We sell retro collectables to grown-ups, and next year's lead piece is a tin wind-up astronaut robot that walks across a desk with its arms swinging. Buyers want the look and the noise of an old space toy, so it has to be printed tin with a clockwork inside. A contract factory will build 30,000 a year, in red and in blue, from one set of tools. The artwork covers the front and both sides, so no key or keyhole there. The key should stay in while he walks and pull out for the shelf, leaving no shaft sticking out.

With the key out he has to drop into our carton, 85 mm wide, 65 mm deep and 150 mm high inside, wherever in his step he happened to stop. Keep him under 110 g. On one full winding I want at least 450 mm over a smooth, dry table top, lasting 20 seconds or more, and he mustn't fall over on the way. People will pose the arms by hand, so a forced arm has to give rather than break. They'll also keep twisting the key after it has gone tight, and that mustn't wreck him. He carries nothing and lives indoors.

The factory is a general toy and housewares works: presses, printing and paint lines, plastic moulding, zinc casting, plating, machining, wire forming, woodwork and a big hand-assembly hall. Around it are suppliers for headed and powder-metal parts, gears, springs, rubber, sheet cutting, fasteners and packaging.

# The design

**What the desk and the owner ask of it**

At the 110 g limit the figure weighs 1.1 N, about 0.54 N a foot. For the owner who keeps twisting, I allow 200 N·mm at the key, five times what the spring itself gives. The carton must take the feet at full stride, not just standing square.

**Decisions**

1. **It shuffles; it does not lift its feet.** To lift a foot, the weight must first move over the other leg, 12.8 mm to the side. With the weight about 65 mm up, that is an 11° lean (12.8/65) at every step. Instead each foot stands on two rollers that turn forward only. One foot rolls ahead while the other grips, and all four rollers stay on the table.

2. **The key goes in the back.** An arbor across the body would need no change of direction in the gears, but its keyhole would come out through the side artwork, under an arm. So the arbor runs fore and aft, and a crown wheel turns the drive across to the legs. The arbor ends 0.2 mm inside the back, behind a 6 mm keyhole. The key's tapered socket wedges on a 2.5 mm square, so it stays in until pulled.

3. **Printed tinplate, 0.22 mm, closed by folded tabs.** The sheet is printed flat and then drawn, so red and blue differ only in print. Soldering or welding would burn the print. The torso splits into front and rear, which keeps the face whole. At 0.4 mm the body shells would grow from about 24 to 44 g and take most or all of the weight margin before limbs are counted.

4. **One flat spiral spring, 5 x 0.2 mm.** About 425 mm of it works. Stiffness is 206,000 x 5 x 0.2³/12 x 2π/425, or 10 N·mm a turn. That length packs into 16 turns on the 5.2 mm core and lies in just over 12 when run down, which leaves 3.8 turns to wind. At 40 N·mm the strip sees 40/(5 x 0.2²/6) = 1,200 MPa, which calls for hardened spring steel.

5. **Ten crank turns to one of the arbor.** Wheels of 40:10 and 30:12 at module 0.4 do it. A sprung ratchet disc lets the arbor wind while the train stands still. The crankshaft also drives a star wheel through 30:10. The star rattles a weighted pallet, whose inertia holds the speed down.

6. **Cranks in slotted leg bars.** A 1.5 mm throw acting 14 mm above the hip swings each leg 6.2° each way. With the ankle 52 mm below the hip, the stroke is 11.1 mm. The two cranks stand half a turn apart.

7. **A second link keeps each foot level.** A foot fixed to its leg would tip by the same 6.2° and lift one roller of the 28 mm wheelbase by 3 mm. The link stands 9.5 mm aft of hip and ankle and makes a parallelogram.

8. **Long bushes at the hip.** The 0.8 mm bar alone on its pin, with 0.1 mm play, could tilt 7° and bring the feet together; they stand only 4.2 mm apart. A 6 mm bush cuts that to about 1°.

9. **Arms driven by the legs, through a slipping joint.** A fork on each leg bar moves 3 mm each way and rocks a 16 mm lever, so the arm swings 10.8° against its leg. A wave washer clamps the arm to its shaft, and a forced arm turns on it.

**Force from spring to foot**

| Place | Fully wound | Working |
|---|---|---|
| Arbor | 40 N·mm | 3.8 turns x 10, rounded up |
| Second shaft | 10 N·mm | 40/4 |
| Crankshaft | 4 N·mm | 10/2.5 |
| Crank pin | 2.7 N | 4/1.5, cranks upright and one leg taking it all |
| Foot | 0.72 N | 2.7 x 14/52 |

These leave out friction. Roller drag on the 1.6 mm rivets is about 0.54 x 0.3 x 0.8/3.6 = 0.04 N a foot. In the walk both legs share the crank's torque, so with 0.9 turn left a foot gets 0.08 N, and I expect the toy to stop about there. Steel shafts run in plain oiled holes in 0.5 mm steel plates, which suits loads of a few newtons.

A key forced to 200 N·mm puts 65 MPa in the arbor's 2.5 mm neck. It pulls 34 N on the spring post (200/5.8, the radius of the tight coils), which sees 46 MPa in bending.

**How the pieces are made at 30,000 a year**

- Shells, outer arms, leg halves and foot domes: tinplate, drawn and trimmed to leave tabs. The inner arms are drawn too, but have slots instead. One leg half serves all four places.
- Frame plates, leg bars, links and levers: galvanised strip, stamped. Bearing holes are punched, so the tool holds the gear centres.
- Wheels: stamped brass. The crown wheel is cut flat with its teeth, which are then turned up.
- Pinions: headed steel, hobbed. Each has a square spigot that is staked over its wheel.
- Shafts, bushes, pins and arbor: headed from wire. The rotating shafts are case-hardened.
- Cranks: moulded steel powder, sintered and hardened, with disc and offset pin in one.
- Rollers: moulded acetal, with tyres cut from rubber tube.
- Key: die-cast zinc, nickel-plated.
- Bought: the feet's semi-tubular rivets, the spring's lap rivet, eyelets, wave washers and one E-clip.

There is no wiring.

**Closing it up by hand**

1. Stake wheels to pinions and press them on their shafts.
2. Load the arbor with spring, guard, ratchet disc, main wheel and sleeve. Shut it and the second shaft between back plate and bridge plate by riveting the spring post.
3. Build the feet, rivet them to the leg bars, lower the domes and close the leg halves.
4. Build both arms on the shoulder yoke.
5. Stand the train and cross shafts in one side plate, add the other and fold the tangs.
6. Press on the cranks, hang the legs, rivet the links, then fit the hip pin and its clip.
7. Lower the yoke on, tab the motor into the rear shell and close the front shell.

Oil goes in through the side plates' windows before the shells close. The body is not meant to be reopened, since that means bending its tabs back.

**Check against the brief**

- Carton: met with the arms hanging; an arm posed forward or up must be turned down first. 75 mm wide, 135 mm high, and 57 mm deep at full stride (46 + 11), against 85, 150 and 65 mm.
- Under 110 g: estimated at 83 to 93 g; to be weighed.
- 450 mm: to be tested. After 1.4 mm of ratchet slack per step, a crank turn gains about 19 mm. With 2.9 usable turns, 29 x 19 = 550 mm.
- 20 seconds: to be tested; I estimate 27. The 29 crank turns may average 1.45 a second at most; at the 2 a second set for the drive, they would last only 14.5 s. If the timed run falls short, the pallet's tail must be made heavier.
- Stays upright: to be tested.
- Artwork clear of the key: met.
- No shaft standing out: to be tested. The arbor ends 0.2 mm inside the back, but only 0.05 mm once its end play is taken up aft. Drawn shells vary by more than that, so the arbor must be shortened.
- Key stays in and pulls out: to be tested.
- Arms swing: met, 10.8° each way less play. Slip when forced: to be tested.
- Over-twisted key: stresses in arbor and post are low for mild steel, which yields at about 200 MPa, or 115 in shear; the spring's hook and the key's socket are to be tested.
- Two colours, one set of tools: met.

Trade-offs, which I accept except where noted:
- There is no stop lever, so the owner holds the legs while winding.
- The legs have no slip joint, so a forced leg loads crank and train. This one I don't accept yet: the push that the crown wheel's teeth can bear must be worked out before release, and a slip joint added if a hand exceeds it.
- The eyelets under the soles clear the table by only 0.7 mm, so carpet is out.
- The right foot's link passes its rear tyre with under 0.5 mm to spare.

design.py (build123d, millimetres) builds the pieces and their assembly, and ends with product, the parts list, where each made piece names the folder of its shop programs. Its other words: bodies: what moves as one, the first standing still; joins: how the copies of a body hold; joints: a tree, each at 0 in the pose drawn; loose: taken away before the rest moves; stops: copies that meet at the end of a range; loops: pins that close a linkage; couples: gears, screws, belts and cables; followers: pushed along until they touch; rolls: how it runs on the floor; springs: their two ends; order: each copy with the way it comes from, and how far; show: about six seconds of the product at work; set: formed after fitting; along: threaded on before the wire is fixed; pushed: stays until it is moved on; bends: pressed aside as the other moves; yearly: how many are made in a year; spec: the ratings, loads, sizes and flows of such a product; drives: what moves each axis; tools: tool points with their payload. Part 1 of 2:

FILE: design.py
"""Tin wind-up walking astronaut: drawn tinplate shells, closed by folded tabs, round a clockwork motor."""

import functools
import math
from bisect import bisect
from itertools import accumulate

from build123d import *


# ---- Stock, tabs and fits
TIN = 0.22  # tinplate of all shells and of the soles
PLATE, BAR = 0.5, 0.8  # strip of frame, links and wheels, and of leg bars and arm levers
WIRE, LEAD = 1.5, 0.3  # the light shafts and the crank pins, and the lead-in of what is pushed together
PLAY, END_PLAY = 0.1, 0.3  # of a pivot in its hole, and of a shaft between its plates
KNURL_GRIP = 0.03  # a hole is so much under its seat, and the knurl rolled on the seat adds to the grip
TAB_WIDTH, TAB_FOLD, TAB_TIP, TAB_BEND, TAB_ROOT = 3, 2.5, 1.3, 0.1, 0.5
SLOT_LENGTH = TAB_WIDTH + 0.3

# ---- Torso and helmet. Rows: height, half width, depth and fullness of the front, depth and fullness of the back
TORSO = [
    (52.7, 14, 9, 2.6, 8, 3),
    (53.4, 18, 13.6, 2.6, 12, 3),
    (55.6, 21, 17.6, 2.5, 16, 3.2),
    (59.5, 23.2, 20.7, 2.4, 18.8, 3.5),
    (64, 24, 22.1, 2.4, 19.9, 3.8),
    (65.2, 24.1, 22.3, 2.4, 20, 3.8),
    (66.6, 24.8, 23.1, 2.4, 20, 3.9),  # belt, lower edge
    (73.8, 24.9, 23.4, 2.4, 20, 3.9),  # belt, upper edge
    (75.2, 24.2, 22.7, 2.4, 20, 3.8),
    (76.4, 24.2, 22.7, 2.4, 20, 3.8),
    (87, 24, 22.3, 2.4, 20, 3.8),
    (92, 23.6, 21.8, 2.35, 20, 3.8),
    (97, 22.6, 20.9, 2.3, 20, 3.7),
    (102, 20.8, 19.6, 2.3, 19.9, 3.6),
    (107, 18.2, 17.8, 2.25, 18.6, 2.9),
    (111, 16, 16.5, 2.2, 17.3, 2.5),  # neck
    (115, 14.5, 15.7, 2.2, 16.1, 2.3),
    (119.5, 13.7, 14.9, 2.2, 14.7, 2.2),
    (123.5, 12.8, 13.7, 2.15, 13.4, 2.15),
    (128.8, 10.3, 10.6, 2.1, 10.6, 2.1),
    (132.7, 6.2, 6.3, 2, 6.3, 2),
    (134.1, 3, 3, 2, 3, 2),
    (134.5, 0.8, 0.8, 2, 0.8, 2),
]
# The face is embossed in the visor. Swellings: place, height, half width, half height and relief
NOSE = [(0, 118.6, 1.1, 2.4, 0.45), (0, 116, 1.7, 1.2, 0.6)]
BROW, EYE = (4.7, 122.2, 3, 1, 0.4), (4.1, 119.4, 2.4, 1.3, -0.35)
BOSS_Z, BOSS_HIGH, BOSS_DEEP, BOSS_X, BOSS_EDGE, BOSS_BLEND = 100.3, 11.2, 12, 26.2, 2, 1.2  # shoulder bosses
SHOULDER_Z, SHOULDER_NOTCH = 102, (5, 3.4)
LEG_NOTCH = [(6.2, 50), (22, 50), (22, 55.5), (6.2, 54.2)]
KEYHOLE = 6  # in the back
# Tabs on the seam: place, height, and the way they point
SEAM_TABS = [(24.1, 83.5, 1), (23.45, 60.5, -14), (-24.1, 83.5, 179), (-23.45, 60.5, 194), (0, TORSO[0][0], -90)]
EAR_TABS = [(13.85, 118.7, 9), (-13.85, 118.7, 171)]
CLIP_SIZE, CLIP_SEAT, CLIP_SLOT = (6.2, 3.4, 1.2), 0.05, 2 * TIN + 0.2
EAR_D, EAR_SEAT, EAR_SEAT_WIDTH, EAR_WALL, EAR_CROWN, EAR_EDGE = 8, 1.1, 4.6, 1.1, 1.6, 1
EAR_LUG, EAR_LUG_LENGTH, EAR_LUG_REACH = 2.6, 0.85, 0.95  # two lugs of the cap: width, length while straight, and reach behind the disc

# ---- Arms. Rows: front point, rear point (aft of the shoulder, height), relief over the seam
ARM = [
    (-8.4, 65, -2.8, 62.2, 1),
    (-9.7, 66.1, -1.1, 61.7, 2.1),
    (-9.9, 67.6, 0.2, 62.9, 3.3),  # cuff rib
    (-9.3, 69.2, 0.9, 64.5, 3),
    (-9.1, 70.6, 2, 65.9, 4),  # second rib
    (-8.4, 72.1, 2.8, 67.5, 3.6),
    (-8.1, 73.4, 3.9, 69, 4.5),  # third rib
    (-7.2, 75, 5, 71.2, 4.2),
    (-5.7, 77.6, 7.5, 75.3, 5.4),
    (-6.4, 80.6, 11.2, 80.6, 7.4),  # lower elbow roll
    (-5.7, 83.2, 10.2, 85, 6.7),
    (-6.3, 85.5, 11.4, 88.8, 8.2),  # upper elbow roll
    (-5.6, 88.6, 9.8, 92.6, 7),
    (-5.9, 95, 7.2, 98.2, 6.7),
    (-6.2, 101, 5.1, 102.6, 6),
    (-5.3, 104.6, 3.5, 105.2, 4.4),
    (-3.3, 106.7, 1.6, 106.9, 2.3),
    (-1.6, 107.2, 0, 107.2, 0.8),
]
CLAW = [(-17.6, 62.6, 1.8), (-15.6, 57.9, 1.8), (-7.6, 59.4, 1.5), (-6.6, 53.7, 1.8), (-1.4, 53.6, 1.8)]
HAND, HAND_HIGH, HAND_EDGE = [(-7, 68.8, 1.8), *CLAW, (-1.4, 65, 1.8)], 2.2, 1.7
ARM_OUTLINE = [*CLAW, (-1.4, 61.4, 1), (-0.2, 62.2, 2), (8.2, 76.2, 6), (12.5, 79.7, 5), (9.9, 84.9, 3), (11.9, 88.6, 4), (4.4, 104.2, 8), (1.8, 107.2, 3), (-4.2, 107.2, 4),
               (-6.3, 102.2, 5), (-5.6, 88.4, 5), (-6.5, 85.6, 4), (-5.7, 83.1, 2), (-6.7, 80.7, 4), (-5.5, 77.4, 3), (-8.2, 73.7, 8), (-10.1, 67, 0.8)]
ARM_PIP, ARM_PIP_R = (-0.3, 100.4, 1.8), 5  # low dome on the shoulder patch
ARM_SEAT, ARM_LEAN, ARM_SKIRT = 27.2, 3.5, 1.6
ARM_TABS = [(-5.85, 94, 3), (6, 73, 149), (-1.4, 57.5, 180)]  # place, and the way they fold behind the inner half
PAN_DEEP, PAN_PLAY, PAN_EDGE = 2.3, 0.35, 0.5  # the play keeps the slots on the pan's flat floor, where a punch can cut them
PAN_BOSS_D, PAN_BOSS_HIGH = 6, 0.7  # seat of the shoulder shaft
SHOULDER_D = 2
COLLAR_D, COLLAR_THICK = 3.4, 0.3  # at the shaft's outer end
WASHER_BORE, WASHER_D, WASHER_HIGH = 2.2, 5, 0.5  # DIN 137 M2, as fitted

# ---- Legs. Rows: height, half depth, relief over the seam
LEG = [(10, 8.8, 3.4), (14, 10.1, 4.3), (18.5, 11.1, 5.2), (23.5, 11.6, 5.7), (30, 11.3, 5.1), (33.6, 10.7, 4.2), (35.5, 10.6, 4.4), (37.4, 10.7, 4.2), (41, 11.2, 5), (47.5, 11.7, 5.7), (51, 11.6, 5.5), (56.6, 11, 4.6)]
LEG_X, LEG_BOTTOM, LEG_TOP = 12.8, 11.2, 55.6
LEG_TABS = [LEG[3][:2], LEG[9][:2]]  # on the calf and on the thigh
STRIP_WIDTH, STRIP_SPAN, STRIP_SLOT = 3.6, (14.2, 53), BAR + 2 * TIN + 0.2
STRIP_GAP, STRIP_FALL = 0.22, 0.2  # the strip is creased to a ridge: the room under it, and the slope of its flanks

# ---- Feet
FOOT_WIDTH, FOOT_LENGTH, FOOT_CORNER, FOOT_TOP, FOOT_ROUND = 21.4, 46, 9.5, 12.5, 7.5
RIM_TOP, RIM_LEDGE, RIM_EDGE, RIM_COVE = 4.3, 1, 0.5, 0.2
FOOT_OPENING = [(0, -11.6, 3), (5, -9, 0.5), (5, 9, 0.5), (0, 11.6, 3), (-5, 9, 0.5), (-5, -9, 0.5)]  # its pointed ends follow the leg
SOLE_Z, SOLE_TAB_Y = 1, 9  # sole and its tabs
SOLE_TOP = SOLE_Z + TIN
ROLLER_WIDTH, ROLLER_Y, ROLLER_HUB = 4.8, 14, 4.3
ROLLER_BOSS_D, ROLLER_BOSS = 2.8, 0.5  # keeps the ratchet and its gate mark off the carrier
TYRE_D, TYRE_BORE, TYRE_WIDTH = 7, 4, 2.5  # cut from 4 x 7 rubber tube
BAND_D, BAND_WIDTH, BAND_TEETH, BAND_TOOTH = 6.2, 1.4, 16, 0.5  # the ratchet beside a roller's tyre
BAND_BACK = ROLLER_BOSS - ROLLER_WIDTH / 2
ROLLER_Z, ROLLER_WINDOW = TYRE_D / 2, (5.8, 7, 0.5)
CARRIER_GAP, CARRIER_WEB, CHEEK_RIM, FORM_BEND = 5.2, 8, 1.8, 0.4
EYELET_D, EYELET_WALL, EYELET_Y, EYELET_FLANGE = 2, 0.3, 5, 3.2  # DIN 7340
RIVET_D, RIVET_BORE, RIVET_HEAD, RIVET_HEAD_HIGH, RIVET_ROLL, RIVET_ROLL_HIGH = 1.6, 0.9, 3.2, 0.4, 2.8, 0.7  # DIN 6791
RIVET_HOLE = RIVET_D + PLAY
PAWL_AFT, PAWL_Z, PAWL_THICK, PAWL_CURL, PAWL_LIP, PAWL_SLOPE = 4.3, 8.2, 0.4, 270, 0.5, 4.6  # each pawl is hinged aft of its roller
PAWL_LENGTH, PAWL_FLAP, PAWL_NOSE, PAWL_DROP = 4.4, 2, 1.5, 4
AXLES = [("front", -ROLLER_Y, 81), ("rear", ROLLER_Y, 75)]  # name, place, and how far the pawl can lift before it meets the dome

# ---- Walking gear
HIP_Z, ANKLE_Z, CRANK_Z, CRANK_THROW = 58, 6, 72, 1.5
LINK_Y, LINK_RISE = 9.5, 1.6  # the link's eyes stand so far aft of hip and ankle, and so far above them; the lower one clears the stretched rear tyre
LINK_EYE, LINK_SHANK, LINK_SHANK_Y, LINK_PIVOT, LINK_TENON, LINK_HEAD, LINK_PLAY = 4, 2.6, 3.8, 2, 1.4, 3, 0.2
LINK_EYES = (HIP_Z + LINK_RISE, ANKLE_Z + LINK_RISE)
BAR_WIDTH, BAR_HIP, BAR_ANKLE, BAR_CROSS, PIN_SLOT, CRANK_SLOT = 4.4, 6.4, 5.6, 4, WIRE + 0.2, 6
BAR_FACE, PIN_END = LEG_X - BAR / 2, LEG_X + 1.5  # the bar's face toward the motor, and the ends of the pins in its slots
HIP_PIN_D, HIP_HEAD, HIP_TAIL, BUSH_D, BUSH_SEAT, BUSH_LENGTH = 2, 3.4, 1.6, 4, 3.2, 6
E_CLIP_GROOVE, E_CLIP_D, E_CLIP_THICK, E_CLIP_MOUTH = 1.5, 4, 0.4, 1.3  # DIN 6799
ANKLE_BUSH_D, ANKLE_SEAT, ANKLE_LENGTH = 3.6, 3, CARRIER_GAP - END_PLAY
CRANK_D, CRANKSHAFT_D, CRANK_SQUARE, CRANK_PRESS = 5.6, 1.8, 1.4, 0.01
HIP_SWING = math.degrees(math.asin(CRANK_THROW / (CRANK_Z - HIP_Z)))

# ---- Motor frame
FRAME_X = LEG_X - CARRIER_GAP / 2 - PLATE  # inner faces of the side plates, in line with the carriers' inner cheeks
FRAME_OUT = FRAME_X + PLATE
BACK_Y, BRIDGE_Y = 13.4, 1.75  # the faces of back plate and bridge plate that look at each other
BACK_TANGS, BRIDGE_TANGS = (78, 90), (62.9, 81.5)
SHELL_TANGS = [(19.55, 72, 0.3), (19.25, 100.5, 0.42)]  # where the side plates meet the rear shell, and the reach through it
PIVOT_D, PIVOT_LENGTH = 1, 2.4  # long and pointed, so that the shafts stand upright in a nest while the frame is closed
PIVOT_HOLE = PIVOT_D + PLAY
FINGER_X, FINGER_Z, FINGER_LENGTH, FINGER_REACH, FINGER_TIP = 5, 74.1, 5.1, 1, 0.5  # two fingers keep the spring off the second shaft

# ---- Shoulder yoke and arm levers
YOKE_END, YOKE_CURL, YOKE_LIP, YOKE_WEB, YOKE_TOP, YOKE_DEEP, YOKE_TANG = 24, 270, 0.8, 104.7, 108, 8, 5
LEVER_ARM, LEVER_HUB, LEVER_FINGER, LEVER_BEND, LEVER_SQUARE, LEVER_STAKE = 16, 4.8, 1.4, 0.65, 1.5, 2.4
LEVER_X = FRAME_OUT + 0.6  # its inner face
KNUCKLE_X, KNUCKLE_R = LEVER_X + BAR + END_PLAY / 2, (SHOULDER_D + PLAY) / 2

# ---- Train: 40:10, 30:12 and 30:10 at module 0.4, ten turns of the cranks to one of the key
MODULE, PRESSURE_ANGLE, SHIFT, BACKLASH, PINION_ADDENDUM = 0.4, 20, 0.25, 0.06, 0.95
PINION_TEETH, CRANK_TEETH, MAIN_TEETH, CROWN_TEETH, THIRD_TEETH, ESCAPE_TEETH = 10, 12, 40, 30, 30, 10
ARBOR_Z = CRANK_Z + MODULE * (MAIN_TEETH + PINION_TEETH) / 2
ESCAPE_Y = -MODULE * (THIRD_TEETH + PINION_TEETH) / 2
PINION_FACE, SPIGOT, SPIGOT_FLATS, STAKE, STAKE_HIGH = 2.6, 1.6, 1.1, 2.2, 0.25  # spigot, flats and staked head are so much wider than the shaft
CROWN_Y, CROWN_EDGE, CROWN_TIP, CROWN_ROOT, CROWN_PLAY = 4.8, 1, 2.1, 3, 0.14  # back of the web, the teeth's tips and roots, and play for the rim's curve
THIRD_X, ESCAPE_X = 7.4, 6.2  # the pinions' shoulders
SECOND_D, STOP_HIGH, STOP_WIDTH = 2, 0.4, 0.6  # the second shaft's body, and the collars of the other shafts, stop what is pressed on
STAR_TIP, STAR_ROOT, STAR_CORNER, PALLET_RISE, PALLET_THICK, PALLET_SWING = 5.2, 3, 0.25, 7.2, 1, 11.5
PALLET_SIDE = [(3.9, -2, 0.5), (2.7, -4.3, 0.3), (6, -3.7, 0.8), (2.2, 2, 1.5), (2.2, 5, 1.5), (4.2, 8, 1.5), (4.2, 13.5, 2.5)]

# ---- Winding: arbor, ratchet and mainspring
ARBOR_SQUARE, ARBOR_CORNERS, ARBOR_JOURNAL, ARBOR_CORE, ARBOR_FRONT, ARBOR_END = 2.5, 3.1, 3.6, 5.2, 2, 19.8
ARBOR_POINT, ARBOR_RELIEF, SLEEVE_D = 0.8, 0.5, 3.8
MAIN_Y, MAIN_THICK, WINDOWS, WINDOW_WIDTH, WINDOW_LENGTH = 6, 0.8, 6, 2.8, 2.5
RATCHET_THICK, RATCHET_HUB, RATCHET_R, CLICK_WIDTH, CLICK_TIP, CLICK_ANGLE, CLICK_BEND = 0.2, 2.9, 4.8, 1.8, 1.5, 25, 0.8
SQUARE_Y, RATCHET_Y = MAIN_Y - 0.05, MAIN_Y + MAIN_THICK + 0.1  # the main wheel turns freely between sleeve and ratchet disc
CORE_Y = RATCHET_Y + RATCHET_THICK
GUARD_D, GUARD_Y = 16.6, 7.85
SPRING_WIDTH, SPRING_THICK, SPRING_PITCH, SPRING_TURNS, SPRING_HOOK, SPRING_TAIL = 5, 0.2, 0.47, 12, 0.5, 0.35
SPRING_INNER = ARBOR_CORE / 2 + 0.15
SPRING_OUTER = SPRING_INNER + SPRING_TURNS * SPRING_PITCH
SPRING_Y = BACK_Y - 0.2 - SPRING_WIDTH
SPRING_MIDDLE = SPRING_Y + SPRING_WIDTH / 2
POST_D, POST_TENON, POST_X = 2.5, 1.8, 7
LOOP_ANGLE, LOOP_LIFT, LAP_GRIP = 45, 0.6, 0.42  # the spring's outer end stands off the last coil, goes round the post, and is riveted on itself
LAP_RIVET_X, LAP_RIVET_D, LAP_RIVET_HEAD, LAP_RIVET_HIGH = 2.3, 1.2, 2.1, 0.72
POST_Z = ARBOR_Z + SPRING_OUTER + LOOP_LIFT + (LAP_GRIP - SPRING_THICK) / 2
NOTCH_FLOOR, NOTCH_WALL, NOTCH_BEVEL = 1.85, SPRING_THICK / 2 - SPRING_HOOK, 2.35  # the step in the core that takes the spring's hook
ARBOR_NOTCH = [(NOTCH_FLOOR, -3), (NOTCH_BEVEL + 1, -3), (NOTCH_BEVEL + 1, NOTCH_WALL + 1), (NOTCH_BEVEL, NOTCH_WALL), (NOTCH_FLOOR, NOTCH_WALL)]

KEY_BARREL, KEY_LENGTH, KEY_THICK = 4.8, 17, 1.3
KEY_SOCKET, KEY_CORNER, KEY_TAPER, KEY_DEPTH, KEY_MOUTH = 2.68, 0.35, 1.2, 6.5, 4  # the socket narrows until it wedges on the square
KEY_WING = [(2.2, -1), (2.2, 2.4, 1.2), (14, 3.4, 3.4), (12.4, 12.2, 3.4)]
KEY_WAIST, KEY_HOLE = (0, 7, 10), (9.5, 7, 3.6)


# ================================================================ Helpers

def blended(rows, step):
    """Rows at fine steps, on curves that pass through the given ones and never overshoot them."""
    steps = [max(math.dist(a[0:2], b[0:2]), math.dist(a[2:4], b[2:4]), math.hypot((b[1] + b[3] - a[1] - a[3]) / 2, b[4] - a[4])) for a, b in zip(rows, rows[1:])]
    rates = [[(v - u) / h for u, v in zip(a, b)] for a, b, h in zip(rows, rows[1:], steps)]
    slopes = [rates[0], *([2 * p * q / (p + q) if p * q > 0 else 0 for p, q in zip(a, b)] for a, b in zip(rates, rates[1:])), rates[-1]]
    out = []
    for k, h in enumerate(steps):
        parts = max(2, round(h / step))
        for t in (i / parts for i in range(parts)):
            out.append([(1 + 2 * t) * (1 - t) ** 2 * a + t * (1 - t) ** 2 * h * p + t * t * (3 - 2 * t) * b + t * t * (t - 1) * h * q for a, b, p, q in zip(rows[k], rows[k + 1], slopes[k], slopes[k + 1])])
    return [*out, rows[-1]]


def arch(row, skirt, count):
    """Points along one section: an arch on the chord (x0, y0) to (x1, y1), with straight legs down to -skirt. Fullness 2 is an ellipse."""
    x0, y0, x1, y1, high, full = row
    turns = [k * math.pi / 240 for k in range(1, 240)]
    shape = [(1, -skirt), (1, 0), *((math.copysign(abs(math.cos(t)) ** (2 / full), math.cos(t)), high * math.sin(t) ** (2 / full)) for t in turns), (-1, 0), (-1, -skirt)]
    fine = [((x0 + x1 + (x1 - x0) * u) / 2, (y0 + y1 + (y1 - y0) * u) / 2, z) for u, z in shape]
    run = [0, *accumulate(math.dist(a, b) for a, b in zip(fine, fine[1:]))]
    spots = [(bisect(run, s := run[-1] * k / (count - 1)) - 1, s) for k in range(1, count - 1)]
    between = [Vector(*(a + (b - a) * (s - run[i]) / (run[i + 1] - run[i]) for a, b in zip(fine[i], fine[i + 1]))) for i, s in spots]
    return [Vector(fine[0]), *between, Vector(fine[-1])]


def lofted(rows, inset, skirt=1.5, step=0.4, count=41, swellings=()):
    """The smooth solid through the arches of these rows. With an inset, the room inside a sheet of that thickness."""
    relief = lambda p: Vector(0, 0, sum(high * math.exp(-((p.X - x) / wide) ** 2 - ((p.Y - y) / tall) ** 2) for x, y, wide, tall, high in swellings))
    grid, net = [[p + relief(p) for p in arch(row, skirt, count)] for row in blended(rows, step)], []
    for i, line in enumerate(grid):
        before, after = grid[max(i - 1, 0)], grid[min(i + 1, len(grid) - 1)]
        inward = [(line[min(j + 1, count - 1)] - line[max(j - 1, 0)]).cross(after[j] - before[j]).normalized() for j in range(count)]
        points = [p + way * inset for p, way in zip(line, inward)]
        points[0].Z = points[-1].Z = -skirt
        if i in (0, len(grid) - 1):
            normal = (line[0] - line[-1]).cross(Vector(0, 0, 1)).normalized()
            points = [p + normal * (points[count // 2] - p).dot(normal) for p in points]
        net.append(points)
    skin = Face.make_surface_from_array_of_points(net, tol=0.008, min_deg=3, max_deg=3)
    edges = skin.edges().sort_by(lambda e: (e @ 0.5).Z)
    chords = [Edge.make_line(e @ 0, e @ 1) for e in edges[2:]]
    ends = [Face(Wire([e, chord])) for e, chord in zip(edges[2:], chords)]
    return Solid(Shell([skin, *ends, Face(Wire([*edges[:2], *chords]))])).fix()


def above(shape, z=0):
    return shape.split(Plane.XY.offset(z), Keep.TOP).solid()


def polar(radius, angle):
    return radius * math.cos(math.radians(angle)), radius * math.sin(math.radians(angle))


def symmetric(side):
    """An outline's right side, followed by its mirror image."""
    return [*side, *((-x, *rest) for x, *rest in side[::-1])]


def rounded_polygon(corners):
    """A sketch through corners (x, y) or (x, y, radius)."""
    with BuildSketch() as sketch:
        anticlockwise = sum(a[0] * b[1] - a[1] * b[0] for a, b in zip(corners, [*corners[1:], corners[0]])) > 0
        Polygon(*[c[:2] for c in (corners if anticlockwise else corners[::-1])], align=None)
        for x, y, *radius in corners:
            if radius:
                fillet(sketch.vertices().sort_by_distance((x, y, 0))[0], radius[0])
    return sketch.sketch


def tongue_flat(reach, thick, fold, bend, k=0.5):
    """The flat length of a tongue, from its root to its tip."""
    return reach - bend + math.pi / 2 * (bend + k * thick) + fold - bend


def tongue(reach, closed=True, thick=TIN, width=TAB_WIDTH, fold=TAB_FOLD, bend=TAB_BEND, tip=TAB_TIP):
    """A tab that leaves a sheet along X. Closed, it is folded up with its inner face at reach; open, it lies flat."""
    with BuildPart() as tab:
        if closed:
            section = [(-TAB_ROOT, 0), (reach + thick, 0, bend + thick), (reach + thick, thick + fold), (reach, thick + fold), (reach, thick, bend), (-TAB_ROOT, thick)]
            extrude(Plane.XZ * rounded_polygon(section), amount=width / 2, both=True)
            fillet(tab.edges().filter_by(Axis.X).group_by(Axis.Z)[-1], tip)
        else:
            length = tongue_flat(reach, thick, fold, bend)
            extrude(rounded_polygon([(-TAB_ROOT, -width / 2), (length, -width / 2, tip), (length, width / 2, tip), (-TAB_ROOT, width / 2)]), amount=thick)
    return tab.part


def turned(profile):
    """The solid of revolution about Z with this profile of (radius, z) corners."""
    with BuildPart() as solid:
        revolve(Plane.XZ * rounded_polygon(profile), Axis.Z)
    return solid.part


def flatted(diameter, across):
    """A circle cut to a square."""
    with BuildSketch() as sketch:
        Circle(diameter / 2)
        Rectangle(across, across, mode=Mode.INTERSECT)
    return sketch.sketch


def spot(x, y, angle):
    return Location((x, y, 0), (0, 0, angle))


# ================================================================ Torso and helmet: X across, Y up, Z out of the seam

@functools.cache
def torso_form(front, inset):
    """Half of torso and helmet with its shoulder bosses, as a solid."""
    rows = [(-half, z, half, z, *(rest[:2] if front else rest[2:])) for z, half, *rest in TORSO]
    trunk = lofted(rows, inset, count=81, swellings=NOSE + symmetric([BROW, EYE])) if front else lofted(rows, inset)
    form = above(trunk + boss_form(inset), -0.5)
    creases = [e for e in form.edges() if 5 < e.center().Z < BOSS_DEEP + 1 and 12 < abs(e.center().X) < 23]
    return form.fillet(BOSS_BLEND + inset, creases)


@functools.cache
def boss_form(inset):
    """Both shoulder bosses: one oval bar across the chest, with rounded ends."""
    end = [(BOSS_X - BOSS_EDGE + rise, BOSS_EDGE - run) for run, rise in (polar(BOSS_EDGE, a) for a in (0, 30, 60, 85))]
    rows = [(x, BOSS_Z + BOSS_HIGH - less, x, BOSS_Z - BOSS_HIGH + less, BOSS_DEEP - less, 2.15) for x, less in sorted(symmetric(end))]
    return lofted(rows, inset, skirt=2)


def torso_tabs(closed):
    """The tabs along the seam. Those at the ears have shoulders that hold the discs off the helmet."""
    with BuildPart() as tabs:
        with Locations(*[spot(*tab) for tab in SEAM_TABS]):
            add(tongue(CLIP_SEAT + TIN, closed))
        with Locations(*[spot(*tab) for tab in EAR_TABS]):
            add(tongue(EAR_SEAT + TIN, closed))
            with Locations((EAR_SEAT, 0, 0)):
                Box(EAR_SEAT + TAB_ROOT, EAR_SEAT_WIDTH, TIN, align=(Align.MAX, Align.CENTER, Align.MIN))
    return tabs.part


def leg_notches():
    with BuildPart() as notches:
        extrude(Pos(0, 0, -1) * rounded_polygon(LEG_NOTCH), amount=20)
        mirror(about=Plane.YZ)
    return notches.part


def shoulder_notches():
    with BuildPart() as notches:
        with BuildSketch(Plane.YZ.offset(BOSS_X)):
            with Locations((SHOULDER_Z, 0)):
                SlotOverall(*SHOULDER_NOTCH)
        extrude(amount=1, both=True)
        mirror(about=Plane.YZ)
    return notches.part


def torso_shell(front, closed):
    with BuildPart() as shell:
        add(above(torso_form(front, 0)))
        add(torso_tabs(closed))
        add(torso_form(front, TIN), mode=Mode.SUBTRACT)
        add([leg_notches(), shoulder_notches()], mode=Mode.SUBTRACT)
    return shell.part


def make_front_shell(closed=True):
    return torso_shell(True, closed)


MOTOR_SLOTS = [(side * (FRAME_X + PLATE / 2), z) for side in (1, -1) for _, z, _ in SHELL_TANGS]
MOTOR_SLOT = (PLATE + 0.2, SLOT_LENGTH, 0.15)


def motor_slots():
    """For the tangs of the motor's side plates"""
    with BuildSketch() as slots:
        with Locations(*MOTOR_SLOTS):
            RectangleRounded(*MOTOR_SLOT)
    return slots.sketch


def make_rear_shell(closed=True):
    with BuildPart() as shell:
        add(torso_shell(False, closed))
        extrude(motor_slots(), amount=25, mode=Mode.SUBTRACT)
        with Locations((0, ARBOR_Z)):
            Hole(KEYHOLE / 2)
    return shell.part


def make_seam_clip():
    """Goes over a tab of each shell; the tabs are then folded apart."""
    with BuildPart() as clip:
        with BuildSketch():
            RectangleRounded(*CLIP_SIZE)
            RectangleRounded(SLOT_LENGTH, CLIP_SLOT, 0.15, mode=Mode.SUBTRACT)
        extrude(amount=TIN)
    return clip.part


def make_ear_disc():
    with BuildPart() as disc:
        with BuildSketch():
            Circle(EAR_D / 2 - TIN)
            RectangleRounded(SLOT_LENGTH, CLIP_SLOT, 0.15, mode=Mode.SUBTRACT)
        extrude(amount=TIN)
    return disc.part


def ear_form(inset, bottom):
    radius = EAR_D / 2
    crown_r = (radius ** 2 + (EAR_CROWN - EAR_WALL) ** 2) / (2 * (EAR_CROWN - EAR_WALL))
    with BuildPart() as form:
        with Locations((0, 0, bottom)):
            Cylinder(radius - inset, 5, align=(Align.CENTER, Align.CENTER, Align.MIN))
        with Locations((0, 0, EAR_CROWN - crown_r)):
            Sphere(crown_r - inset, mode=Mode.INTERSECT)
        fillet(form.edges().filter_by(GeomType.CIRCLE).filter_by(lambda e: e.is_closed).sort_by(Axis.Z)[-1], EAR_EDGE - inset)
    return form.part


def make_ear_cap(closed=True):
    """Goes over the disc and its folded tabs. Its lugs are then pinched in behind the disc, from front and back at once."""
    with BuildPart() as cap:
        add(ear_form(0, -TIN if closed else -EAR_LUG_LENGTH))
        if closed:
            fillet(cap.edges().filter_by(GeomType.CIRCLE).sort_by(Axis.Z)[0], TIN)
            Cylinder(EAR_D / 2 - EAR_LUG_REACH, 1, mode=Mode.SUBTRACT)
        add(ear_form(TIN, 0 if closed else -1), mode=Mode.SUBTRACT)
        with GridLocations(EAR_D + EAR_LUG, 0, 2, 1):
            Box(EAR_D, 2 * EAR_D, 2, align=(Align.CENTER, Align.CENTER, Align.MAX), mode=Mode.SUBTRACT)
    return cap.part


# ================================================================ Arms: X aft, Y up, Z outward from the seam

ARM_DRAW = 4.6  # depth of the drawn wall under the seam, from which the tabs are left standing


@functools.cache
def arm_form(inset):
    """The outer half of the left arm, as a solid: sleeve, claw and the low dome on the shoulder."""
    with BuildPart() as claw:
        with BuildSketch(Plane.XY.offset(-ARM_DRAW - 1)):
            add(rounded_polygon(HAND))
            if inset:
                offset(amount=-inset)
        extrude(amount=ARM_DRAW + 1 + HAND_HIGH - inset)
        fillet(claw.edges().group_by(Axis.Z)[-1], HAND_EDGE - inset)
    sleeve = lofted([(*row, 2.4) for row in ARM], inset, skirt=ARM_DRAW + 0.5, step=0.25, count=51)
    pip = above(Pos(ARM_PIP) * Rot(90, 0, 0) * Rot(0, 0, -90) * Solid.make_sphere(ARM_PIP_R - inset), ARM_PIP[2] + 1.5)
    return above(sleeve + claw.part + pip, -ARM_DRAW - 0.2 - inset / 2)


def arm_trim(closed):
    """What is trimmed from the drawn wall: all below the skirt but three tabs, with shoulders that stand on the inner half."""
    end = PAN_DEEP + TIN - 0.03 if closed else PAN_DEEP + TAB_FOLD - 0.3
    half, floor = TAB_WIDTH / 2, TIN - PAN_DEEP
    tab = symmetric([(half + 0.7, 0), (half + 0.7, floor), (half, floor), (half, -end) if closed else (half, -end, TAB_TIP)])
    with BuildPart() as scrap:
        with Locations((0, 80, -ARM_SKIRT)):
            Box(50, 70, 5, align=(Align.CENTER, Align.CENTER, Align.MAX))
        for place in ARM_TABS:
            extrude(spot(*place) * (Plane.YZ * rounded_polygon(tab)), amount=0.8, both=True, mode=Mode.SUBTRACT)
    return scrap.part


@functools.cache
def make_left_outer_arm(closed=True):
    fold = [(TIN / 2, -TAB_WIDTH / 2 + 0.05), (TAB_FOLD - 0.25, -TAB_WIDTH / 2 + 0.05, TAB_TIP), (TAB_FOLD - 0.25, TAB_WIDTH / 2 - 0.05, TAB_TIP), (TIN / 2, TAB_WIDTH / 2 - 0.05)]
    with BuildPart() as arm:
        add(arm_form(0))
        add(arm_trim(closed), mode=Mode.SUBTRACT)
        add(arm_form(TIN), mode=Mode.SUBTRACT)
        for place in ARM_TABS if closed else []:
            extrude(Pos(0, 0, -PAN_DEEP - TIN) * spot(*place) * rounded_polygon(fold), amount=TIN)
    return arm.part


def make_right_outer_arm(closed=True):
    return make_left_outer_arm(closed).mirror(Plane.YZ)


PAN_SEAT = Pos(0, SHOULDER_Z, -PAN_DEEP - PAN_BOSS_HIGH) * Rot(-ARM_LEAN, 0, 0)  # the boss's face stands square to the shaft
PAN_SLOT = (0.5, SLOT_LENGTH, 0.13)
PAN_SLOTS = [spot(*place) * Pos(0.2, 0) for place in ARM_TABS]


def pan_form(inset, top=0):
    """The inner half of the left arm, as a solid: a shallow pan with a boss at the shoulder."""
    with BuildPart() as form:
        with BuildSketch(Plane.XY.offset(inset - PAN_DEEP)):
            add(rounded_polygon(ARM_OUTLINE))
            offset(amount=PAN_PLAY + TIN - inset)
        extrude(amount=PAN_DEEP - inset + top)
        fillet(form.edges().group_by(Axis.Z)[0], PAN_EDGE - inset)
        face = PAN_BOSS_D / 2 - inset * math.tan(math.radians(22.5))
        add(PAN_SEAT * turned([(0, inset), (face, inset, PAN_EDGE - inset), (face + 1.2, inset + 1.2), (0, inset + 1.2)]))
    return form.part


def pan_slots():
    """For the tabs of the outer half."""
    with BuildSketch() as slots:
        with Locations(*PAN_SLOTS):
            RectangleRounded(*PAN_SLOT)
    return slots.sketch


def tenon_hole():
    with BuildSketch() as hole:
        with Locations((0, SHOULDER_Z)):
            Circle((SHOULDER_D + PLAY) / 2)
    return hole.sketch


def make_left_inner_arm():
    with BuildPart() as pan:
        add(pan_form(0))
        add(pan_form(TIN, 1), mode=Mode.SUBTRACT)
        extrude(pan_slots(), amount=-5, mode=Mode.SUBTRACT)
        extrude(tenon_hole(), amount=-5, mode=Mode.SUBTRACT)
    return pan.part


def make_right_inner_arm():
    return make_left_inner_arm().mirror(Plane.YZ)


# ================================================================ Legs: X aft, Y up, Z outward

LEG_ROWS = [(-half, z, half, z, high, 2.3) for z, half, high in LEG]


@functools.cache
def leg_form(inset):
    return lofted(LEG_ROWS, inset)


def leg_tabs(closed):
    with BuildPart() as tabs:
        with Locations(*[spot(side * half, z, 90 - side * 90) for z, half in LEG_TABS for side in (1, -1)]):
            add(tongue(STRIP_GAP + TIN - STRIP_FALL * STRIP_SLOT / 2 + 0.02, closed))
    return tabs.part


def leg_trim():
    """Both ends of the drawn half are cut away."""
    with BuildPart() as scrap:
        with Locations((0, LEG_BOTTOM - 2, 0), (0, LEG_TOP + 2, 0)):
            Box(30, 4, 20)
    return scrap.part


def make_leg_half(closed=True):
    """The same in front and behind, so that one half serves all four places."""
    with BuildPart() as half:
        add(above(leg_form(0)))
        add(leg_tabs(closed))
        add(leg_form(TIN), mode=Mode.SUBTRACT)
        add(leg_trim(), mode=Mode.SUBTRACT)
    return half.part


def strip_form(lift, width, base=7):
    """All that lies under a ridge along the leg's seam line, raised by lift: X across, Y up, Z away from the leg's axis."""
    seam = [Vector(row[1], row[2]) for row in blended(LEG_ROWS, 1.5)]
    normals = [Vector(a.Y - b.Y, b.X - a.X).normalized() for a, b in zip([seam[0], *seam], [*seam[1:], seam[-1]])]
    with BuildPart() as form:
        with BuildSketch(Plane.YZ):
            with BuildLine():
                crest = Spline(*[p + n * lift for p, n in zip(seam, normals)])
                Polyline(crest @ 1, ((crest @ 1).X, base), ((crest @ 0).X, base), crest @ 0)
            make_face()
        extrude(amount=width / 2 * math.hypot(1, STRIP_FALL), dir=Vector(1, 0, -STRIP_FALL).normalized())
        mirror(about=Plane.YZ)
    return form.part


STRIP_OUTLINE = symmetric([(STRIP_WIDTH / 2, STRIP_SPAN[0], 0.6), (STRIP_WIDTH / 2, STRIP_SPAN[1], 0.6)])


def strip_slots():
    with BuildSketch() as slots:
        with Locations(*[(0, z) for z, _ in LEG_TABS]):
            RectangleRounded(STRIP_SLOT, SLOT_LENGTH, 0.15)
    return slots.sketch


def make_seam_strip():
    """Covers a seam of the leg. Each slot takes a tab of both halves, and a tang of the leg bar between them."""
    with BuildPart() as strip:
        with BuildSketch():
            add(rounded_polygon(STRIP_OUTLINE))
            add(strip_slots(), mode=Mode.SUBTRACT)
        extrude(amount=15)
        add(strip_form(STRIP_GAP + TIN, 6), mode=Mode.INTERSECT)
        add(strip_form(STRIP_GAP, 6, 6), mode=Mode.SUBTRACT)
    return strip.part


LEVER_PIN_Z = SHOULDER_Z - LEVER_ARM
FORK_TOP, FORK_BOTTOM = LEVER_PIN_Z + 3, LEVER_PIN_Z - 1.4


def bar_cross(z, half, width_above):
    """One arm of the leg bar: the leg halves bear on it, and its tang stands between their tabs."""
    lower = [(half - 0.1, -BAR_CROSS / 2, 0.3), (half - 0.1, -TAB_WIDTH / 2), (half + 0.7, -TAB_WIDTH / 2, 0.3)]
    return [(BAR_WIDTH / 2, z - BAR_CROSS / 2, 1), *((x, z + way * y, *r) for way in (1, -1) for x, y, *r in lower[::way]), (width_above / 2, z + BAR_CROSS / 2, 1)]


BAR_OUTLINE = symmetric([(BAR_ANKLE / 2, ANKLE_Z - BAR_ANKLE / 2, 2.6), (BAR_ANKLE / 2, ANKLE_Z + 2, 3), (BAR_WIDTH / 2, ANKLE_Z + 5, 3),
                         *bar_cross(*LEG_TABS[0], BAR_WIDTH), *bar_cross(*LEG_TABS[1], BAR_HIP), (BAR_HIP / 2, HIP_Z + 3, 5), (BAR_WIDTH / 2, HIP_Z + 9, 5),
                         (BAR_WIDTH / 2, FORK_TOP, 0.5), (PIN_SLOT / 2, FORK_TOP, 0.7), (PIN_SLOT / 2, FORK_BOTTOM, 0.7)])


def make_leg_bar():
    """Swings with its bush on the hip pin. The crank drives its slot, and the fork at its top drives the arm"""
    with BuildPart() as bar:
        with BuildSketch():
            add(rounded_polygon(BAR_OUTLINE))
            for z, seat in (ANKLE_Z, ANKLE_SEAT), (HIP_Z, BUSH_SEAT):
                with Locations((0, z)):
                    Circle((seat - KNURL_GRIP) / 2, mode=Mode.SUBTRACT)
            with Locations((0, CRANK_Z)):
                SlotOverall(CRANK_SLOT, PIN_SLOT, rotation=90, mode=Mode.SUBTRACT)
        extrude(amount=BAR)
    return bar.part


def bush_outside(body, seat, begin, shoulder, end):
    """A body, a seat for the leg bar, and a tapered nose."""
    return [(body / 2, begin), (body / 2, shoulder), (seat / 2, shoulder), (seat / 2, shoulder + BAR + 0.2), (seat / 2 - 0.1, end)]


BUSH_BEGIN = FRAME_OUT + END_PLAY / 2
BUSH_END = BUSH_BEGIN + BUSH_LENGTH
BUSH_OUTSIDE = bush_outside(BUSH_D, BUSH_SEAT, BUSH_BEGIN, BAR_FACE, BUSH_END)
ANKLE_OUTSIDE = bush_outside(ANKLE_BUSH_D, ANKLE_SEAT, -ANKLE_LENGTH / 2, -BAR / 2, ANKLE_LENGTH / 2)
HIP_HOLE = HIP_PIN_D + PLAY


def make_hip_bush():
    """Pressed into the leg bar up to its shoulder; its length keeps the leg from rocking sideways"""
    return turned([(HIP_HOLE / 2, BUSH_BEGIN), *BUSH_OUTSIDE, (HIP_HOLE / 2, BUSH_END)])


def make_ankle_bush():
    """Pressed into the leg bar likewise; it fills the carrier, and keeps the foot pointing ahead"""
    bore, half = RIVET_HOLE / 2, ANKLE_LENGTH / 2
    return turned([(bore, -half), *ANKLE_OUTSIDE, (bore + LEAD, half), (bore, half - LEAD)])


def link_end(z, way):
    """Corners from the shank's front edge round one eye to its rear edge."""
    half = LINK_EYE / 2
    return [(LINK_SHANK_Y, z + way * half, 5), (LINK_Y + half, z + way * half, 1.9), (LINK_Y + half, z - way * half, 1.9), (LINK_SHANK_Y + LINK_SHANK, z - way * half, 1.2)]


def make_levelling_link():
    """Makes a parallelogram with the leg bar, so that the foot stays level. Its shank runs inside the leg, and its eyes reach aft"""
    with BuildPart() as link:
        with BuildSketch():
            add(rounded_polygon(link_end(LINK_EYES[0], 1) + link_end(LINK_EYES[1], -1)[::-1]))
            with Locations(*[(LINK_Y, z) for z in LINK_EYES]):
                Circle((LINK_PIVOT + PLAY) / 2, mode=Mode.SUBTRACT)
        extrude(amount=PLATE)
    return link.part


def upset(diameter, z, way, closed, head=1.5, high=0.4):
    """Profile corners of a tail that leaves its hole at z: spread to a head, or as the plain stub of the same volume."""
    r = diameter / 2
    return [(r, z), (head * r, z), (head * r, z + way * high), (0, z + way * high)] if closed else [(r, z + way * high * head ** 2), (0, z + way * high * head ** 2)]


def link_rivet_profile(closed):
    shoulder = PLATE + LINK_PLAY
    return [(0, shoulder + 0.5), (LINK_HEAD / 2, shoulder + 0.5, 0.3), (LINK_HEAD / 2, shoulder), (LINK_PIVOT / 2, shoulder), (LINK_PIVOT / 2, 0), (LINK_TENON / 2, 0), *upset(LINK_TENON, -PLATE, -1, closed)]


def make_link_rivet(closed=True):
    return turned(link_rivet_profile(closed))


HIP_SPAN = BUSH_END + PLAY
HIP_GROOVE, HIP_TIP = (-HIP_SPAN - E_CLIP_THICK - PLAY, -HIP_SPAN), -HIP_SPAN - HIP_TAIL
HIP_PIN = [(0, HIP_SPAN + 0.6), (HIP_HEAD / 2, HIP_SPAN + 0.6, 0.3), (HIP_HEAD / 2, HIP_SPAN), (HIP_PIN_D / 2, HIP_SPAN),
           (HIP_PIN_D / 2, HIP_TIP + LEAD), (HIP_PIN_D / 2 - LEAD, HIP_TIP), (0, HIP_TIP)]


def make_hip_pin():
    """Its head and the groove for its clip set the end play of both legs"""
    with BuildPart() as pin:
        add(turned(HIP_PIN))
        with BuildSketch(Plane.XY.offset(HIP_GROOVE[0])):
            Circle(HIP_PIN_D)
            Circle(E_CLIP_GROOVE / 2, mode=Mode.SUBTRACT)
        extrude(amount=HIP_GROOVE[1] - HIP_GROOVE[0], mode=Mode.SUBTRACT)
    return pin.part


def make_e_clip():
    with BuildPart() as clip:
        with BuildSketch():
            Circle(E_CLIP_D / 2)
            Circle(E_CLIP_GROOVE / 2, mode=Mode.SUBTRACT)
            Rectangle(E_CLIP_D, E_CLIP_MOUTH, align=(Align.MIN, Align.CENTER), mode=Mode.SUBTRACT)
        extrude(amount=E_CLIP_THICK)
    return clip.part


# ================================================================ Feet: as they stand, about the foot's middle

SOLE_TABS = [Location(Plane((side * FOOT_WIDTH / 2, y, SOLE_TOP), x_dir=(0, 0, -1), z_dir=(-side, 0, 0))) for side in (1, -1) for y in (SOLE_TAB_Y, -SOLE_TAB_Y)]


def foot_form(inset, bottom):
    """The dome on its stepped rim, as a solid."""
    with BuildPart() as form:
        with BuildSketch(Plane.XY.offset(bottom)):
            less = RIM_LEDGE + inset
            RectangleRounded(FOOT_WIDTH - 2 * less, FOOT_LENGTH - 2 * less, FOOT_CORNER - less)
        extrude(amount=FOOT_TOP - inset - bottom)
        fillet(form.edges().group_by(Axis.Z)[-1], FOOT_ROUND - inset)
        with BuildSketch(Plane.XY.offset(bottom)):
            RectangleRounded(FOOT_WIDTH - 2 * inset, FOOT_LENGTH - 2 * inset, FOOT_CORNER - inset)
        extrude(amount=RIM_TOP - inset - bottom)
        for wire, radius in ((Face.outer_wire, RIM_EDGE - inset), (lambda face: face.inner_wires()[0], RIM_COVE + inset)):
            ledge = form.faces().filter_by(Plane.XY).sort_by(Axis.Z)[1]
            fillet(wire(ledge).edges(), radius)
    return form.part


def make_foot_dome(closed=True):
    with BuildPart() as dome:
        add(foot_form(0, SOLE_TOP))
        add(foot_form(TIN, 0), mode=Mode.SUBTRACT)
        with Locations(*SOLE_TABS):
            add(tongue(TIN, closed))
        with BuildSketch(Plane.XY.offset(FOOT_TOP)):
            add(rounded_polygon(FOOT_OPENING))
        extrude(amount=-3, mode=Mode.SUBTRACT)
    return dome.part


SOLE_NOTCH = [(0, -SLOT_LENGTH / 2), (-TIN - TAB_BEND, -SLOT_LENGTH / 2, 0.18), (-TIN - TAB_BEND, SLOT_LENGTH / 2, 0.18), (0, SLOT_LENGTH / 2)]
SOLE_OUTLINE = symmetric([(FOOT_WIDTH / 2, -FOOT_LENGTH / 2, FOOT_CORNER), *((FOOT_WIDTH / 2 + x, at + y, *r) for at in (-SOLE_TAB_Y, SOLE_TAB_Y) for x, y, *r in SOLE_NOTCH), (FOOT_WIDTH / 2, FOOT_LENGTH / 2, FOOT_CORNER)])
EYELET_HOLE = EYELET_D + 0.05


def make_sole():
    with BuildPart() as sole:
        with BuildSketch():
            add(rounded_polygon(SOLE_OUTLINE))
            with Locations((0, ROLLER_Y), (0, -ROLLER_Y)):
                RectangleRounded(*ROLLER_WINDOW, mode=Mode.SUBTRACT)
            with Locations((0, EYELET_Y), (0, -EYELET_Y)):
                Circle(EYELET_HOLE / 2, mode=Mode.SUBTRACT)
        extrude(amount=TIN)
    return sole.part


CHEEK_FOOT = SOLE_TOP + PLATE + FORM_BEND  # where the cheeks rise from their bends
PAWL_PIVOTS = [(y + PAWL_AFT, PAWL_Z) for _, y, _ in AXLES]
FOOT_RIVETS = [*((y, ROLLER_Z) for _, y, _ in AXLES), *PAWL_PIVOTS, (0, ANKLE_Z)]
CHEEK_HOLES = [*((y, z, RIVET_HOLE) for y, z in FOOT_RIVETS), (LINK_Y, LINK_EYES[1], LINK_TENON + 0.05)]
CHEEK_END, CHEEK_TOP, CHEEK_HEEL = ROLLER_Y + CHEEK_RIM, PAWL_Z + CHEEK_RIM, PAWL_PIVOTS[1][0] + CHEEK_RIM
CHEEK_OUTLINE = [(-CHEEK_END, CHEEK_FOOT, 0.5), (CHEEK_END, CHEEK_FOOT, 1), (CHEEK_HEEL, PAWL_Z - 1, 1.8), (CHEEK_HEEL, CHEEK_TOP, 1.8), (LINK_Y - 1, CHEEK_TOP - 0.6, 3),
                 (4, ANKLE_Z + CHEEK_RIM, 3), (-4, ANKLE_Z + CHEEK_RIM, 3), (PAWL_PIVOTS[0][0] - 0.5, CHEEK_TOP + 0.6, 1.8), (-CHEEK_END, ROLLER_Z + 1, 1.8)]


def cheek_sketch():
    with BuildSketch() as cheek:
        add(rounded_polygon(CHEEK_OUTLINE))
        for y, z, diameter in CHEEK_HOLES:
            with Locations((y, z)):
                Circle(diameter / 2, mode=Mode.SUBTRACT)
    return cheek.sketch


def make_roller_carrier():
    """A channel on the sole that holds rollers, pawls, ankle and link"""
    inside, outside = CARRIER_GAP / 2, CARRIER_GAP / 2 + PLATE
    web = symmetric([(outside, SOLE_TOP, FORM_BEND + PLATE), (outside, CHEEK_FOOT + 1), (inside, CHEEK_FOOT + 1), (inside, SOLE_TOP + PLATE, FORM_BEND)])
    with BuildPart() as carrier:
        extrude(Plane.XZ * rounded_polygon(web), amount=CARRIER_WEB, both=True)
        with BuildSketch(Plane.YZ.offset(inside), Plane.YZ.offset(-outside)):
            add(cheek_sketch())
        extrude(amount=PLATE)
        with BuildSketch():
            with Locations((0, EYELET_Y), (0, -EYELET_Y)):
                Circle(EYELET_HOLE / 2)
        extrude(amount=CHEEK_FOOT, mode=Mode.SUBTRACT)
    return carrier.part


def band_outline():
    """Saw teeth, which the pawl locks against rolling back."""
    pitch, tip = 360 / BAND_TEETH, BAND_D / 2
    return rounded_polygon([polar(r, k * pitch + a) for k in range(BAND_TEETH) for r, a in ((tip - BAND_TOOTH, -2), (tip, -2), (tip, 2), (tip - BAND_TOOTH, pitch - 5))])

def make_roller():
    """A hub for the tyre, and beside it a ratchet that stays clear of the floor."""
    with BuildPart() as roller:
        with BuildSketch(Plane.XY.offset(BAND_BACK)):
            add(band_outline())
        extrude(amount=BAND_WIDTH)
        with BuildSketch(Plane.XY.offset(BAND_BACK)):
            Circle(ROLLER_HUB / 2)
        extrude(amount=ROLLER_WIDTH - ROLLER_BOSS)
        Cylinder(ROLLER_BOSS_D / 2, ROLLER_WIDTH)
        Hole(RIVET_HOLE / 2)
        chamfer(roller.edges().group_by(Axis.Z)[-1], LEAD)
        fillet(roller.faces().filter_by(Plane.XY).sort_by(Axis.Z)[-2].inner_wires()[0].edges(), 0.3)
    return roller.part


def make_tyre():
    """Stretched over the roller's hub, up to the ratchet; drawn with its free bore."""
    with BuildPart() as tyre:
        Cylinder(TYRE_D / 2, TYRE_WIDTH, align=(Align.CENTER, Align.CENTER, Align.MIN))
        Hole(TYRE_BORE / 2)
    return tyre.part


def pawl_outline(root):
    """The flap from its root, with the nose at one side."""
    half = ROLLER_WIDTH / 2
    return rounded_polygon([(root, -half), (root, half), (-PAWL_LENGTH, half), (-PAWL_LENGTH, half - PAWL_NOSE), (-PAWL_FLAP, half - PAWL_NOSE, 0.5), (-PAWL_FLAP, -half, 0.5)])


def make_pawl():
    """A flap with a curled knuckle about Y; its nose lies on a roller's ratchet by its own weight"""
    with BuildPart() as pawl:
        extrude(Pos(0, 0, -RIVET_HOLE / 2 - PAWL_THICK) * pawl_outline(0), amount=PAWL_THICK)
        revolve(pawl.faces().sort_by(Axis.X)[-1], Axis((0, 0, 0), (0, -1, 0)), PAWL_CURL)
        extrude(pawl.faces().filter_by(Plane.XY).sort_by(Axis.Z)[-1], amount=PAWL_LIP)
    return pawl.part


def make_foot_rivet():
    """A DIN 6791 semi-tubular rivet, as set: only its hollow end is rolled over, so that the shank stays an axle."""
    grip, head, roll, bore = CARRIER_GAP + 2 * PLATE, RIVET_HEAD / 2, RIVET_ROLL / 2, RIVET_BORE / 2
    tail = -grip - RIVET_ROLL_HIGH
    return turned([(0, RIVET_HEAD_HIGH), (head, RIVET_HEAD_HIGH, 0.3), (head, 0), (RIVET_D / 2, 0), (RIVET_D / 2, -grip), (roll, -grip), (roll, tail, 0.4), (bore, tail, 0.3), (bore, -grip - 0.3), (0, -grip - 0.3)])


def make_eyelet():
    """A DIN 7340 tubular rivet, as set."""
    bore, shank, flange, grip = EYELET_D / 2 - EYELET_WALL, EYELET_D / 2, EYELET_FLANGE / 2, TIN + PLATE
    return turned([(bore, -EYELET_WALL), (flange, -EYELET_WALL), (flange, 0), (shank, 0), (shank, grip), (flange, grip), (flange, grip + EYELET_WALL), (bore, grip + EYELET_WALL)])


# ================================================================ Motor frame

YOKE_FACE = KNUCKLE_R + PLATE  # the rear face of the yoke's web
YOKE_ROOT = YOKE_FACE + FORM_BEND  # where its flange leaves the bend
SIDE_OUTLINE = [(-3, HIP_Z - 2.2, 2), (4, HIP_Z - 2.2, 2), (LINK_Y - 2, LINK_EYES[0] - 2.2, 2), (LINK_Y + 3, LINK_EYES[0] - 2.2, 2), (SHELL_TANGS[0][0], 67.5, 1), (SHELL_TANGS[0][0], 75.5, 0.5),
                (17, 78, 2), (17, 95, 2), (SHELL_TANGS[1][0], 97, 0.5), (SHELL_TANGS[1][0], 102.4), (YOKE_DEEP + 0.5, YOKE_TOP, 1), (YOKE_ROOT + 0.05, YOKE_TOP, 0.3),
                (YOKE_ROOT + 0.05, YOKE_WEB - 0.3, 0.3), (-2.5, YOKE_WEB - 0.3, 1), (-2.5, 86, 4), (-10.8, 82, 3), (-10.8, 69.5, 3)]
SIDE_WINDOW = [(4, 63, 2), (12, 63, 2), (16, 69, 2), (16, 72, 2), (11, 75, 2), (11, 93, 2), (15.5, 97, 2), (15.5, 100.5, 2), (8.5, 104, 2), (4, 101, 2)]  # through which the train is oiled
SIDE_HOLES = [(0, HIP_Z, HIP_HOLE), (LINK_Y, LINK_EYES[0], LINK_TENON + 0.05), (0, CRANK_Z, CRANKSHAFT_D + PLAY), (ESCAPE_Y, CRANK_Z, PIVOT_HOLE), (ESCAPE_Y, CRANK_Z + PALLET_RISE, PIVOT_HOLE)]
SIDE_SLOTS = [*((BACK_Y + PLATE / 2, z) for z in BACK_TANGS), *((BRIDGE_Y - PLATE / 2, z) for z in BRIDGE_TANGS)]
SIDE_SLOT = (PLATE + 0.1, TAB_WIDTH + 0.1, 0.05)
TANG_FOLD = 2


@functools.cache
def make_left_side_plate(closed=True):
    """X aft, Y up, Z outward. One tang holds the shoulder yoke, and two hold the motor in the rear shell."""
    with BuildPart() as plate:
        with BuildSketch():
            add(rounded_polygon(SIDE_OUTLINE))
            add(rounded_polygon(SIDE_WINDOW), mode=Mode.SUBTRACT)
            for y, z, diameter in SIDE_HOLES:
                with Locations((y, z)):
                    Circle(diameter / 2, mode=Mode.SUBTRACT)
            with Locations(*SIDE_SLOTS):
                RectangleRounded(*SIDE_SLOT, mode=Mode.SUBTRACT)
        extrude(amount=PLATE)
        for y, z, reach in SHELL_TANGS:
            add(Pos(y, z) * tongue(reach, closed, PLATE, fold=TANG_FOLD))
        add(spot(YOKE_TANG, YOKE_TOP, 90) * tongue(PLATE, closed, PLATE, fold=TANG_FOLD))
    return plate.part


def make_right_side_plate(closed=True):
    return make_left_side_plate(closed).mirror(Plane.YZ)


def yoke_flange():
    """X across, Y aft. Its slots take the tangs on top of the side plates."""
    with BuildSketch() as flange:
        add(rounded_polygon(symmetric([(YOKE_END, YOKE_ROOT), (YOKE_END, YOKE_ROOT + 1.2, 0.5), (FRAME_OUT + 2.3, YOKE_DEEP, 1.5), (FRAME_X - 2.2, YOKE_DEEP, 1.5), (5, YOKE_ROOT + 2.5, 2)])))
        with Locations(*[(side * (FRAME_X + PLATE / 2), YOKE_TANG) for side in (1, -1)]):
            RectangleRounded(*MOTOR_SLOT, mode=Mode.SUBTRACT)
    return flange.sketch


def yoke_web(top, bottom):
    """X across, Y up, with a leaf at each end that reaches down to its knuckle."""
    return rounded_polygon(symmetric([(YOKE_END, top), (YOKE_END, bottom), (KNUCKLE_X, bottom), (KNUCKLE_X, YOKE_WEB, 0.25)]))


def make_shoulder_yoke():
    """X across, Y up, Z forward from the shafts. An angle that ties the tops of the side plates, with a long curled bearing for each arm."""
    bent = YOKE_TOP - FORM_BEND
    with BuildPart() as yoke:
        extrude(Pos(0, 0, -YOKE_FACE) * yoke_web(bent, SHOULDER_Z), amount=PLATE)
        revolve(yoke.faces().group_by(Axis.Y)[0], Axis((0, SHOULDER_Z, 0), (-1, 0, 0)), YOKE_CURL)
        extrude(yoke.faces().filter_by(Plane.XY).group_by(Axis.Z)[-1], amount=YOKE_LIP)
        revolve(yoke.faces().sort_by(Axis.Y)[-1], Axis((0, bent, -YOKE_ROOT), (-1, 0, 0)), 90)
        extrude(Plane((0, YOKE_TOP, 0), x_dir=(1, 0, 0), z_dir=(0, 1, 0)) * yoke_flange(), amount=PLATE)
    return yoke.part


def tang_places(heights):
    return [spot(side * FRAME_X, z, 90 - side * 90) for z in heights for side in (1, -1)]


def bearing_holes(arbor):
    """For the arbor, the second shaft and the spring post."""
    with BuildSketch() as holes:
        for x, z, diameter in (0, ARBOR_Z, arbor + PLAY), (0, CRANK_Z, PIVOT_HOLE), (POST_X, POST_Z, POST_TENON + 0.05):
            with Locations((x, z)):
                Circle(diameter / 2)
    return holes.sketch


POST_EAR, TANG_SHOULDER = [(FRAME_X, POST_Z + 2.4, 1), (POST_X - 2.5, POST_Z + 2.4, 2), (2, ARBOR_Z + 4.5, 1.5)], 2.3
BACK_EDGE = FINGER_Z + FINGER_REACH
BACK_OUTLINE = symmetric([(2.2, CRANK_Z - 2.2, 2), (2.2, BACK_EDGE, 0.3), (FRAME_X, BACK_EDGE, 0.5), *POST_EAR])
BACK_FINGERS = [spot(side * FINGER_X, BACK_EDGE, -90) for side in (1, -1)]


def make_back_plate(closed=True):
    """X across, Y up, Z forward. The rear bearings of arbor and second shaft, and the rear seat of the spring post."""
    with BuildPart() as plate:
        with BuildSketch():
            add(rounded_polygon(BACK_OUTLINE))
            add(bearing_holes(ARBOR_JOURNAL), mode=Mode.SUBTRACT)
        extrude(amount=PLATE)
        with Locations(*BACK_FINGERS):
            add(tongue(FINGER_REACH, True, PLATE, fold=FINGER_LENGTH, bend=FORM_BEND, tip=FINGER_TIP))
        with Locations(*tang_places(BACK_TANGS)):
            add(tongue(PLATE, closed, PLATE, fold=TANG_FOLD))
    return plate.part


BRIDGE_SIDE = [(FRAME_X, BRIDGE_TANGS[0] - TANG_SHOULDER, 0.5), (FRAME_X, BRIDGE_TANGS[0] + TANG_SHOULDER, 0.5), (2.6, BRIDGE_TANGS[0] + TANG_SHOULDER, 1),
               (2.6, BRIDGE_TANGS[1] - TANG_SHOULDER, 2), (FRAME_X, BRIDGE_TANGS[1] - TANG_SHOULDER, 0.5)]
BRIDGE_OUTLINE = [*BRIDGE_SIDE, *POST_EAR, (-FRAME_X, BRIDGE_TANGS[1] + TANG_SHOULDER, 0.5), *symmetric(BRIDGE_SIDE)[len(BRIDGE_SIDE):]]


def make_bridge_plate(closed=True):
    """Their front bearings and seat; its waist clears the wheels of the crankshaft."""
    with BuildPart() as plate:
        with BuildSketch():
            add(rounded_polygon(BRIDGE_OUTLINE))
            add(bearing_holes(ARBOR_FRONT), mode=Mode.SUBTRACT)
        extrude(amount=PLATE)
        with Locations(*tang_places(BRIDGE_TANGS)):
            add(tongue(PLATE, closed, PLATE, fold=TANG_FOLD))
    return plate.part


# ================================================================ Winding: Z aft along the arbor

JOURNAL_END = BACK_Y + PLATE + END_PLAY
ARBOR_STEPS = [(ARBOR_FRONT, BRIDGE_Y - 1.3), (ARBOR_CORNERS, SQUARE_Y), (ARBOR_CORE, CORE_Y), (ARBOR_JOURNAL, BACK_Y - END_PLAY / 2),
               (ARBOR_SQUARE, JOURNAL_END), (ARBOR_CORNERS, JOURNAL_END + ARBOR_RELIEF)]  # diameter, and where it begins
ARBOR_CONE = [(ARBOR_CORNERS / 2, ARBOR_END - ARBOR_POINT), (ARBOR_CORNERS / 2 - ARBOR_POINT, ARBOR_END)]


def make_arbor():
    """Pivot, square for ratchet and main wheel, core with a notch for the spring's hook, journal, relief, and pointed square for the key."""
    ends = [begin for _, begin in ARBOR_STEPS[1:]] + [ARBOR_END]
    with BuildPart() as arbor:
        for (diameter, begin), end in zip(ARBOR_STEPS, ends):
            with BuildSketch(Plane.XY.offset(begin)):
                Circle(diameter / 2)
                if diameter == ARBOR_CORNERS:
                    Rectangle(ARBOR_SQUARE, ARBOR_SQUARE, mode=Mode.INTERSECT)
                if diameter == ARBOR_CORE:
                    add(rounded_polygon(ARBOR_NOTCH), mode=Mode.SUBTRACT)
            extrude(amount=end - begin)
        chamfer(arbor.edges().group_by(Axis.Z)[0], LEAD)
        add(turned([*ARBOR_CONE, *((ARBOR_CORE, z) for _, z in ARBOR_CONE[::-1])]), mode=Mode.SUBTRACT)
    return arbor.part


SLEEVE_LENGTH, SLEEVE_BORE = SQUARE_Y - BRIDGE_Y - END_PLAY / 2, ARBOR_FRONT - KNURL_GRIP


def make_arbor_sleeve():
    """Pressed on as far as the arbor's square: it holds the main wheel up to the clicks, whatever the arbor's end play."""
    with BuildPart() as sleeve:
        Cylinder(SLEEVE_D / 2, SLEEVE_LENGTH)
        Hole(SLEEVE_BORE / 2)
    return sleeve.part


def make_spring_guard():
    """Lies loose on the arbor's core, and keeps the coils off clicks and pinion."""
    with BuildPart() as guard:
        with BuildSketch():
            Circle(GUARD_D / 2)
            Circle((ARBOR_CORE + PLAY) / 2, mode=Mode.SUBTRACT)
        extrude(amount=TIN)
    return guard.part


LOOP_EYE = (POST_D + PLAY + SPRING_THICK) / 2
LOOP_RUN, LOOP_SWELL = polar(1, 90 - LOOP_ANGLE)
LOOP_NECK = (LOOP_EYE * LOOP_SWELL - (LAP_GRIP - SPRING_THICK) / 2) / (1 - LOOP_SWELL)  # the radius that brings both strands together
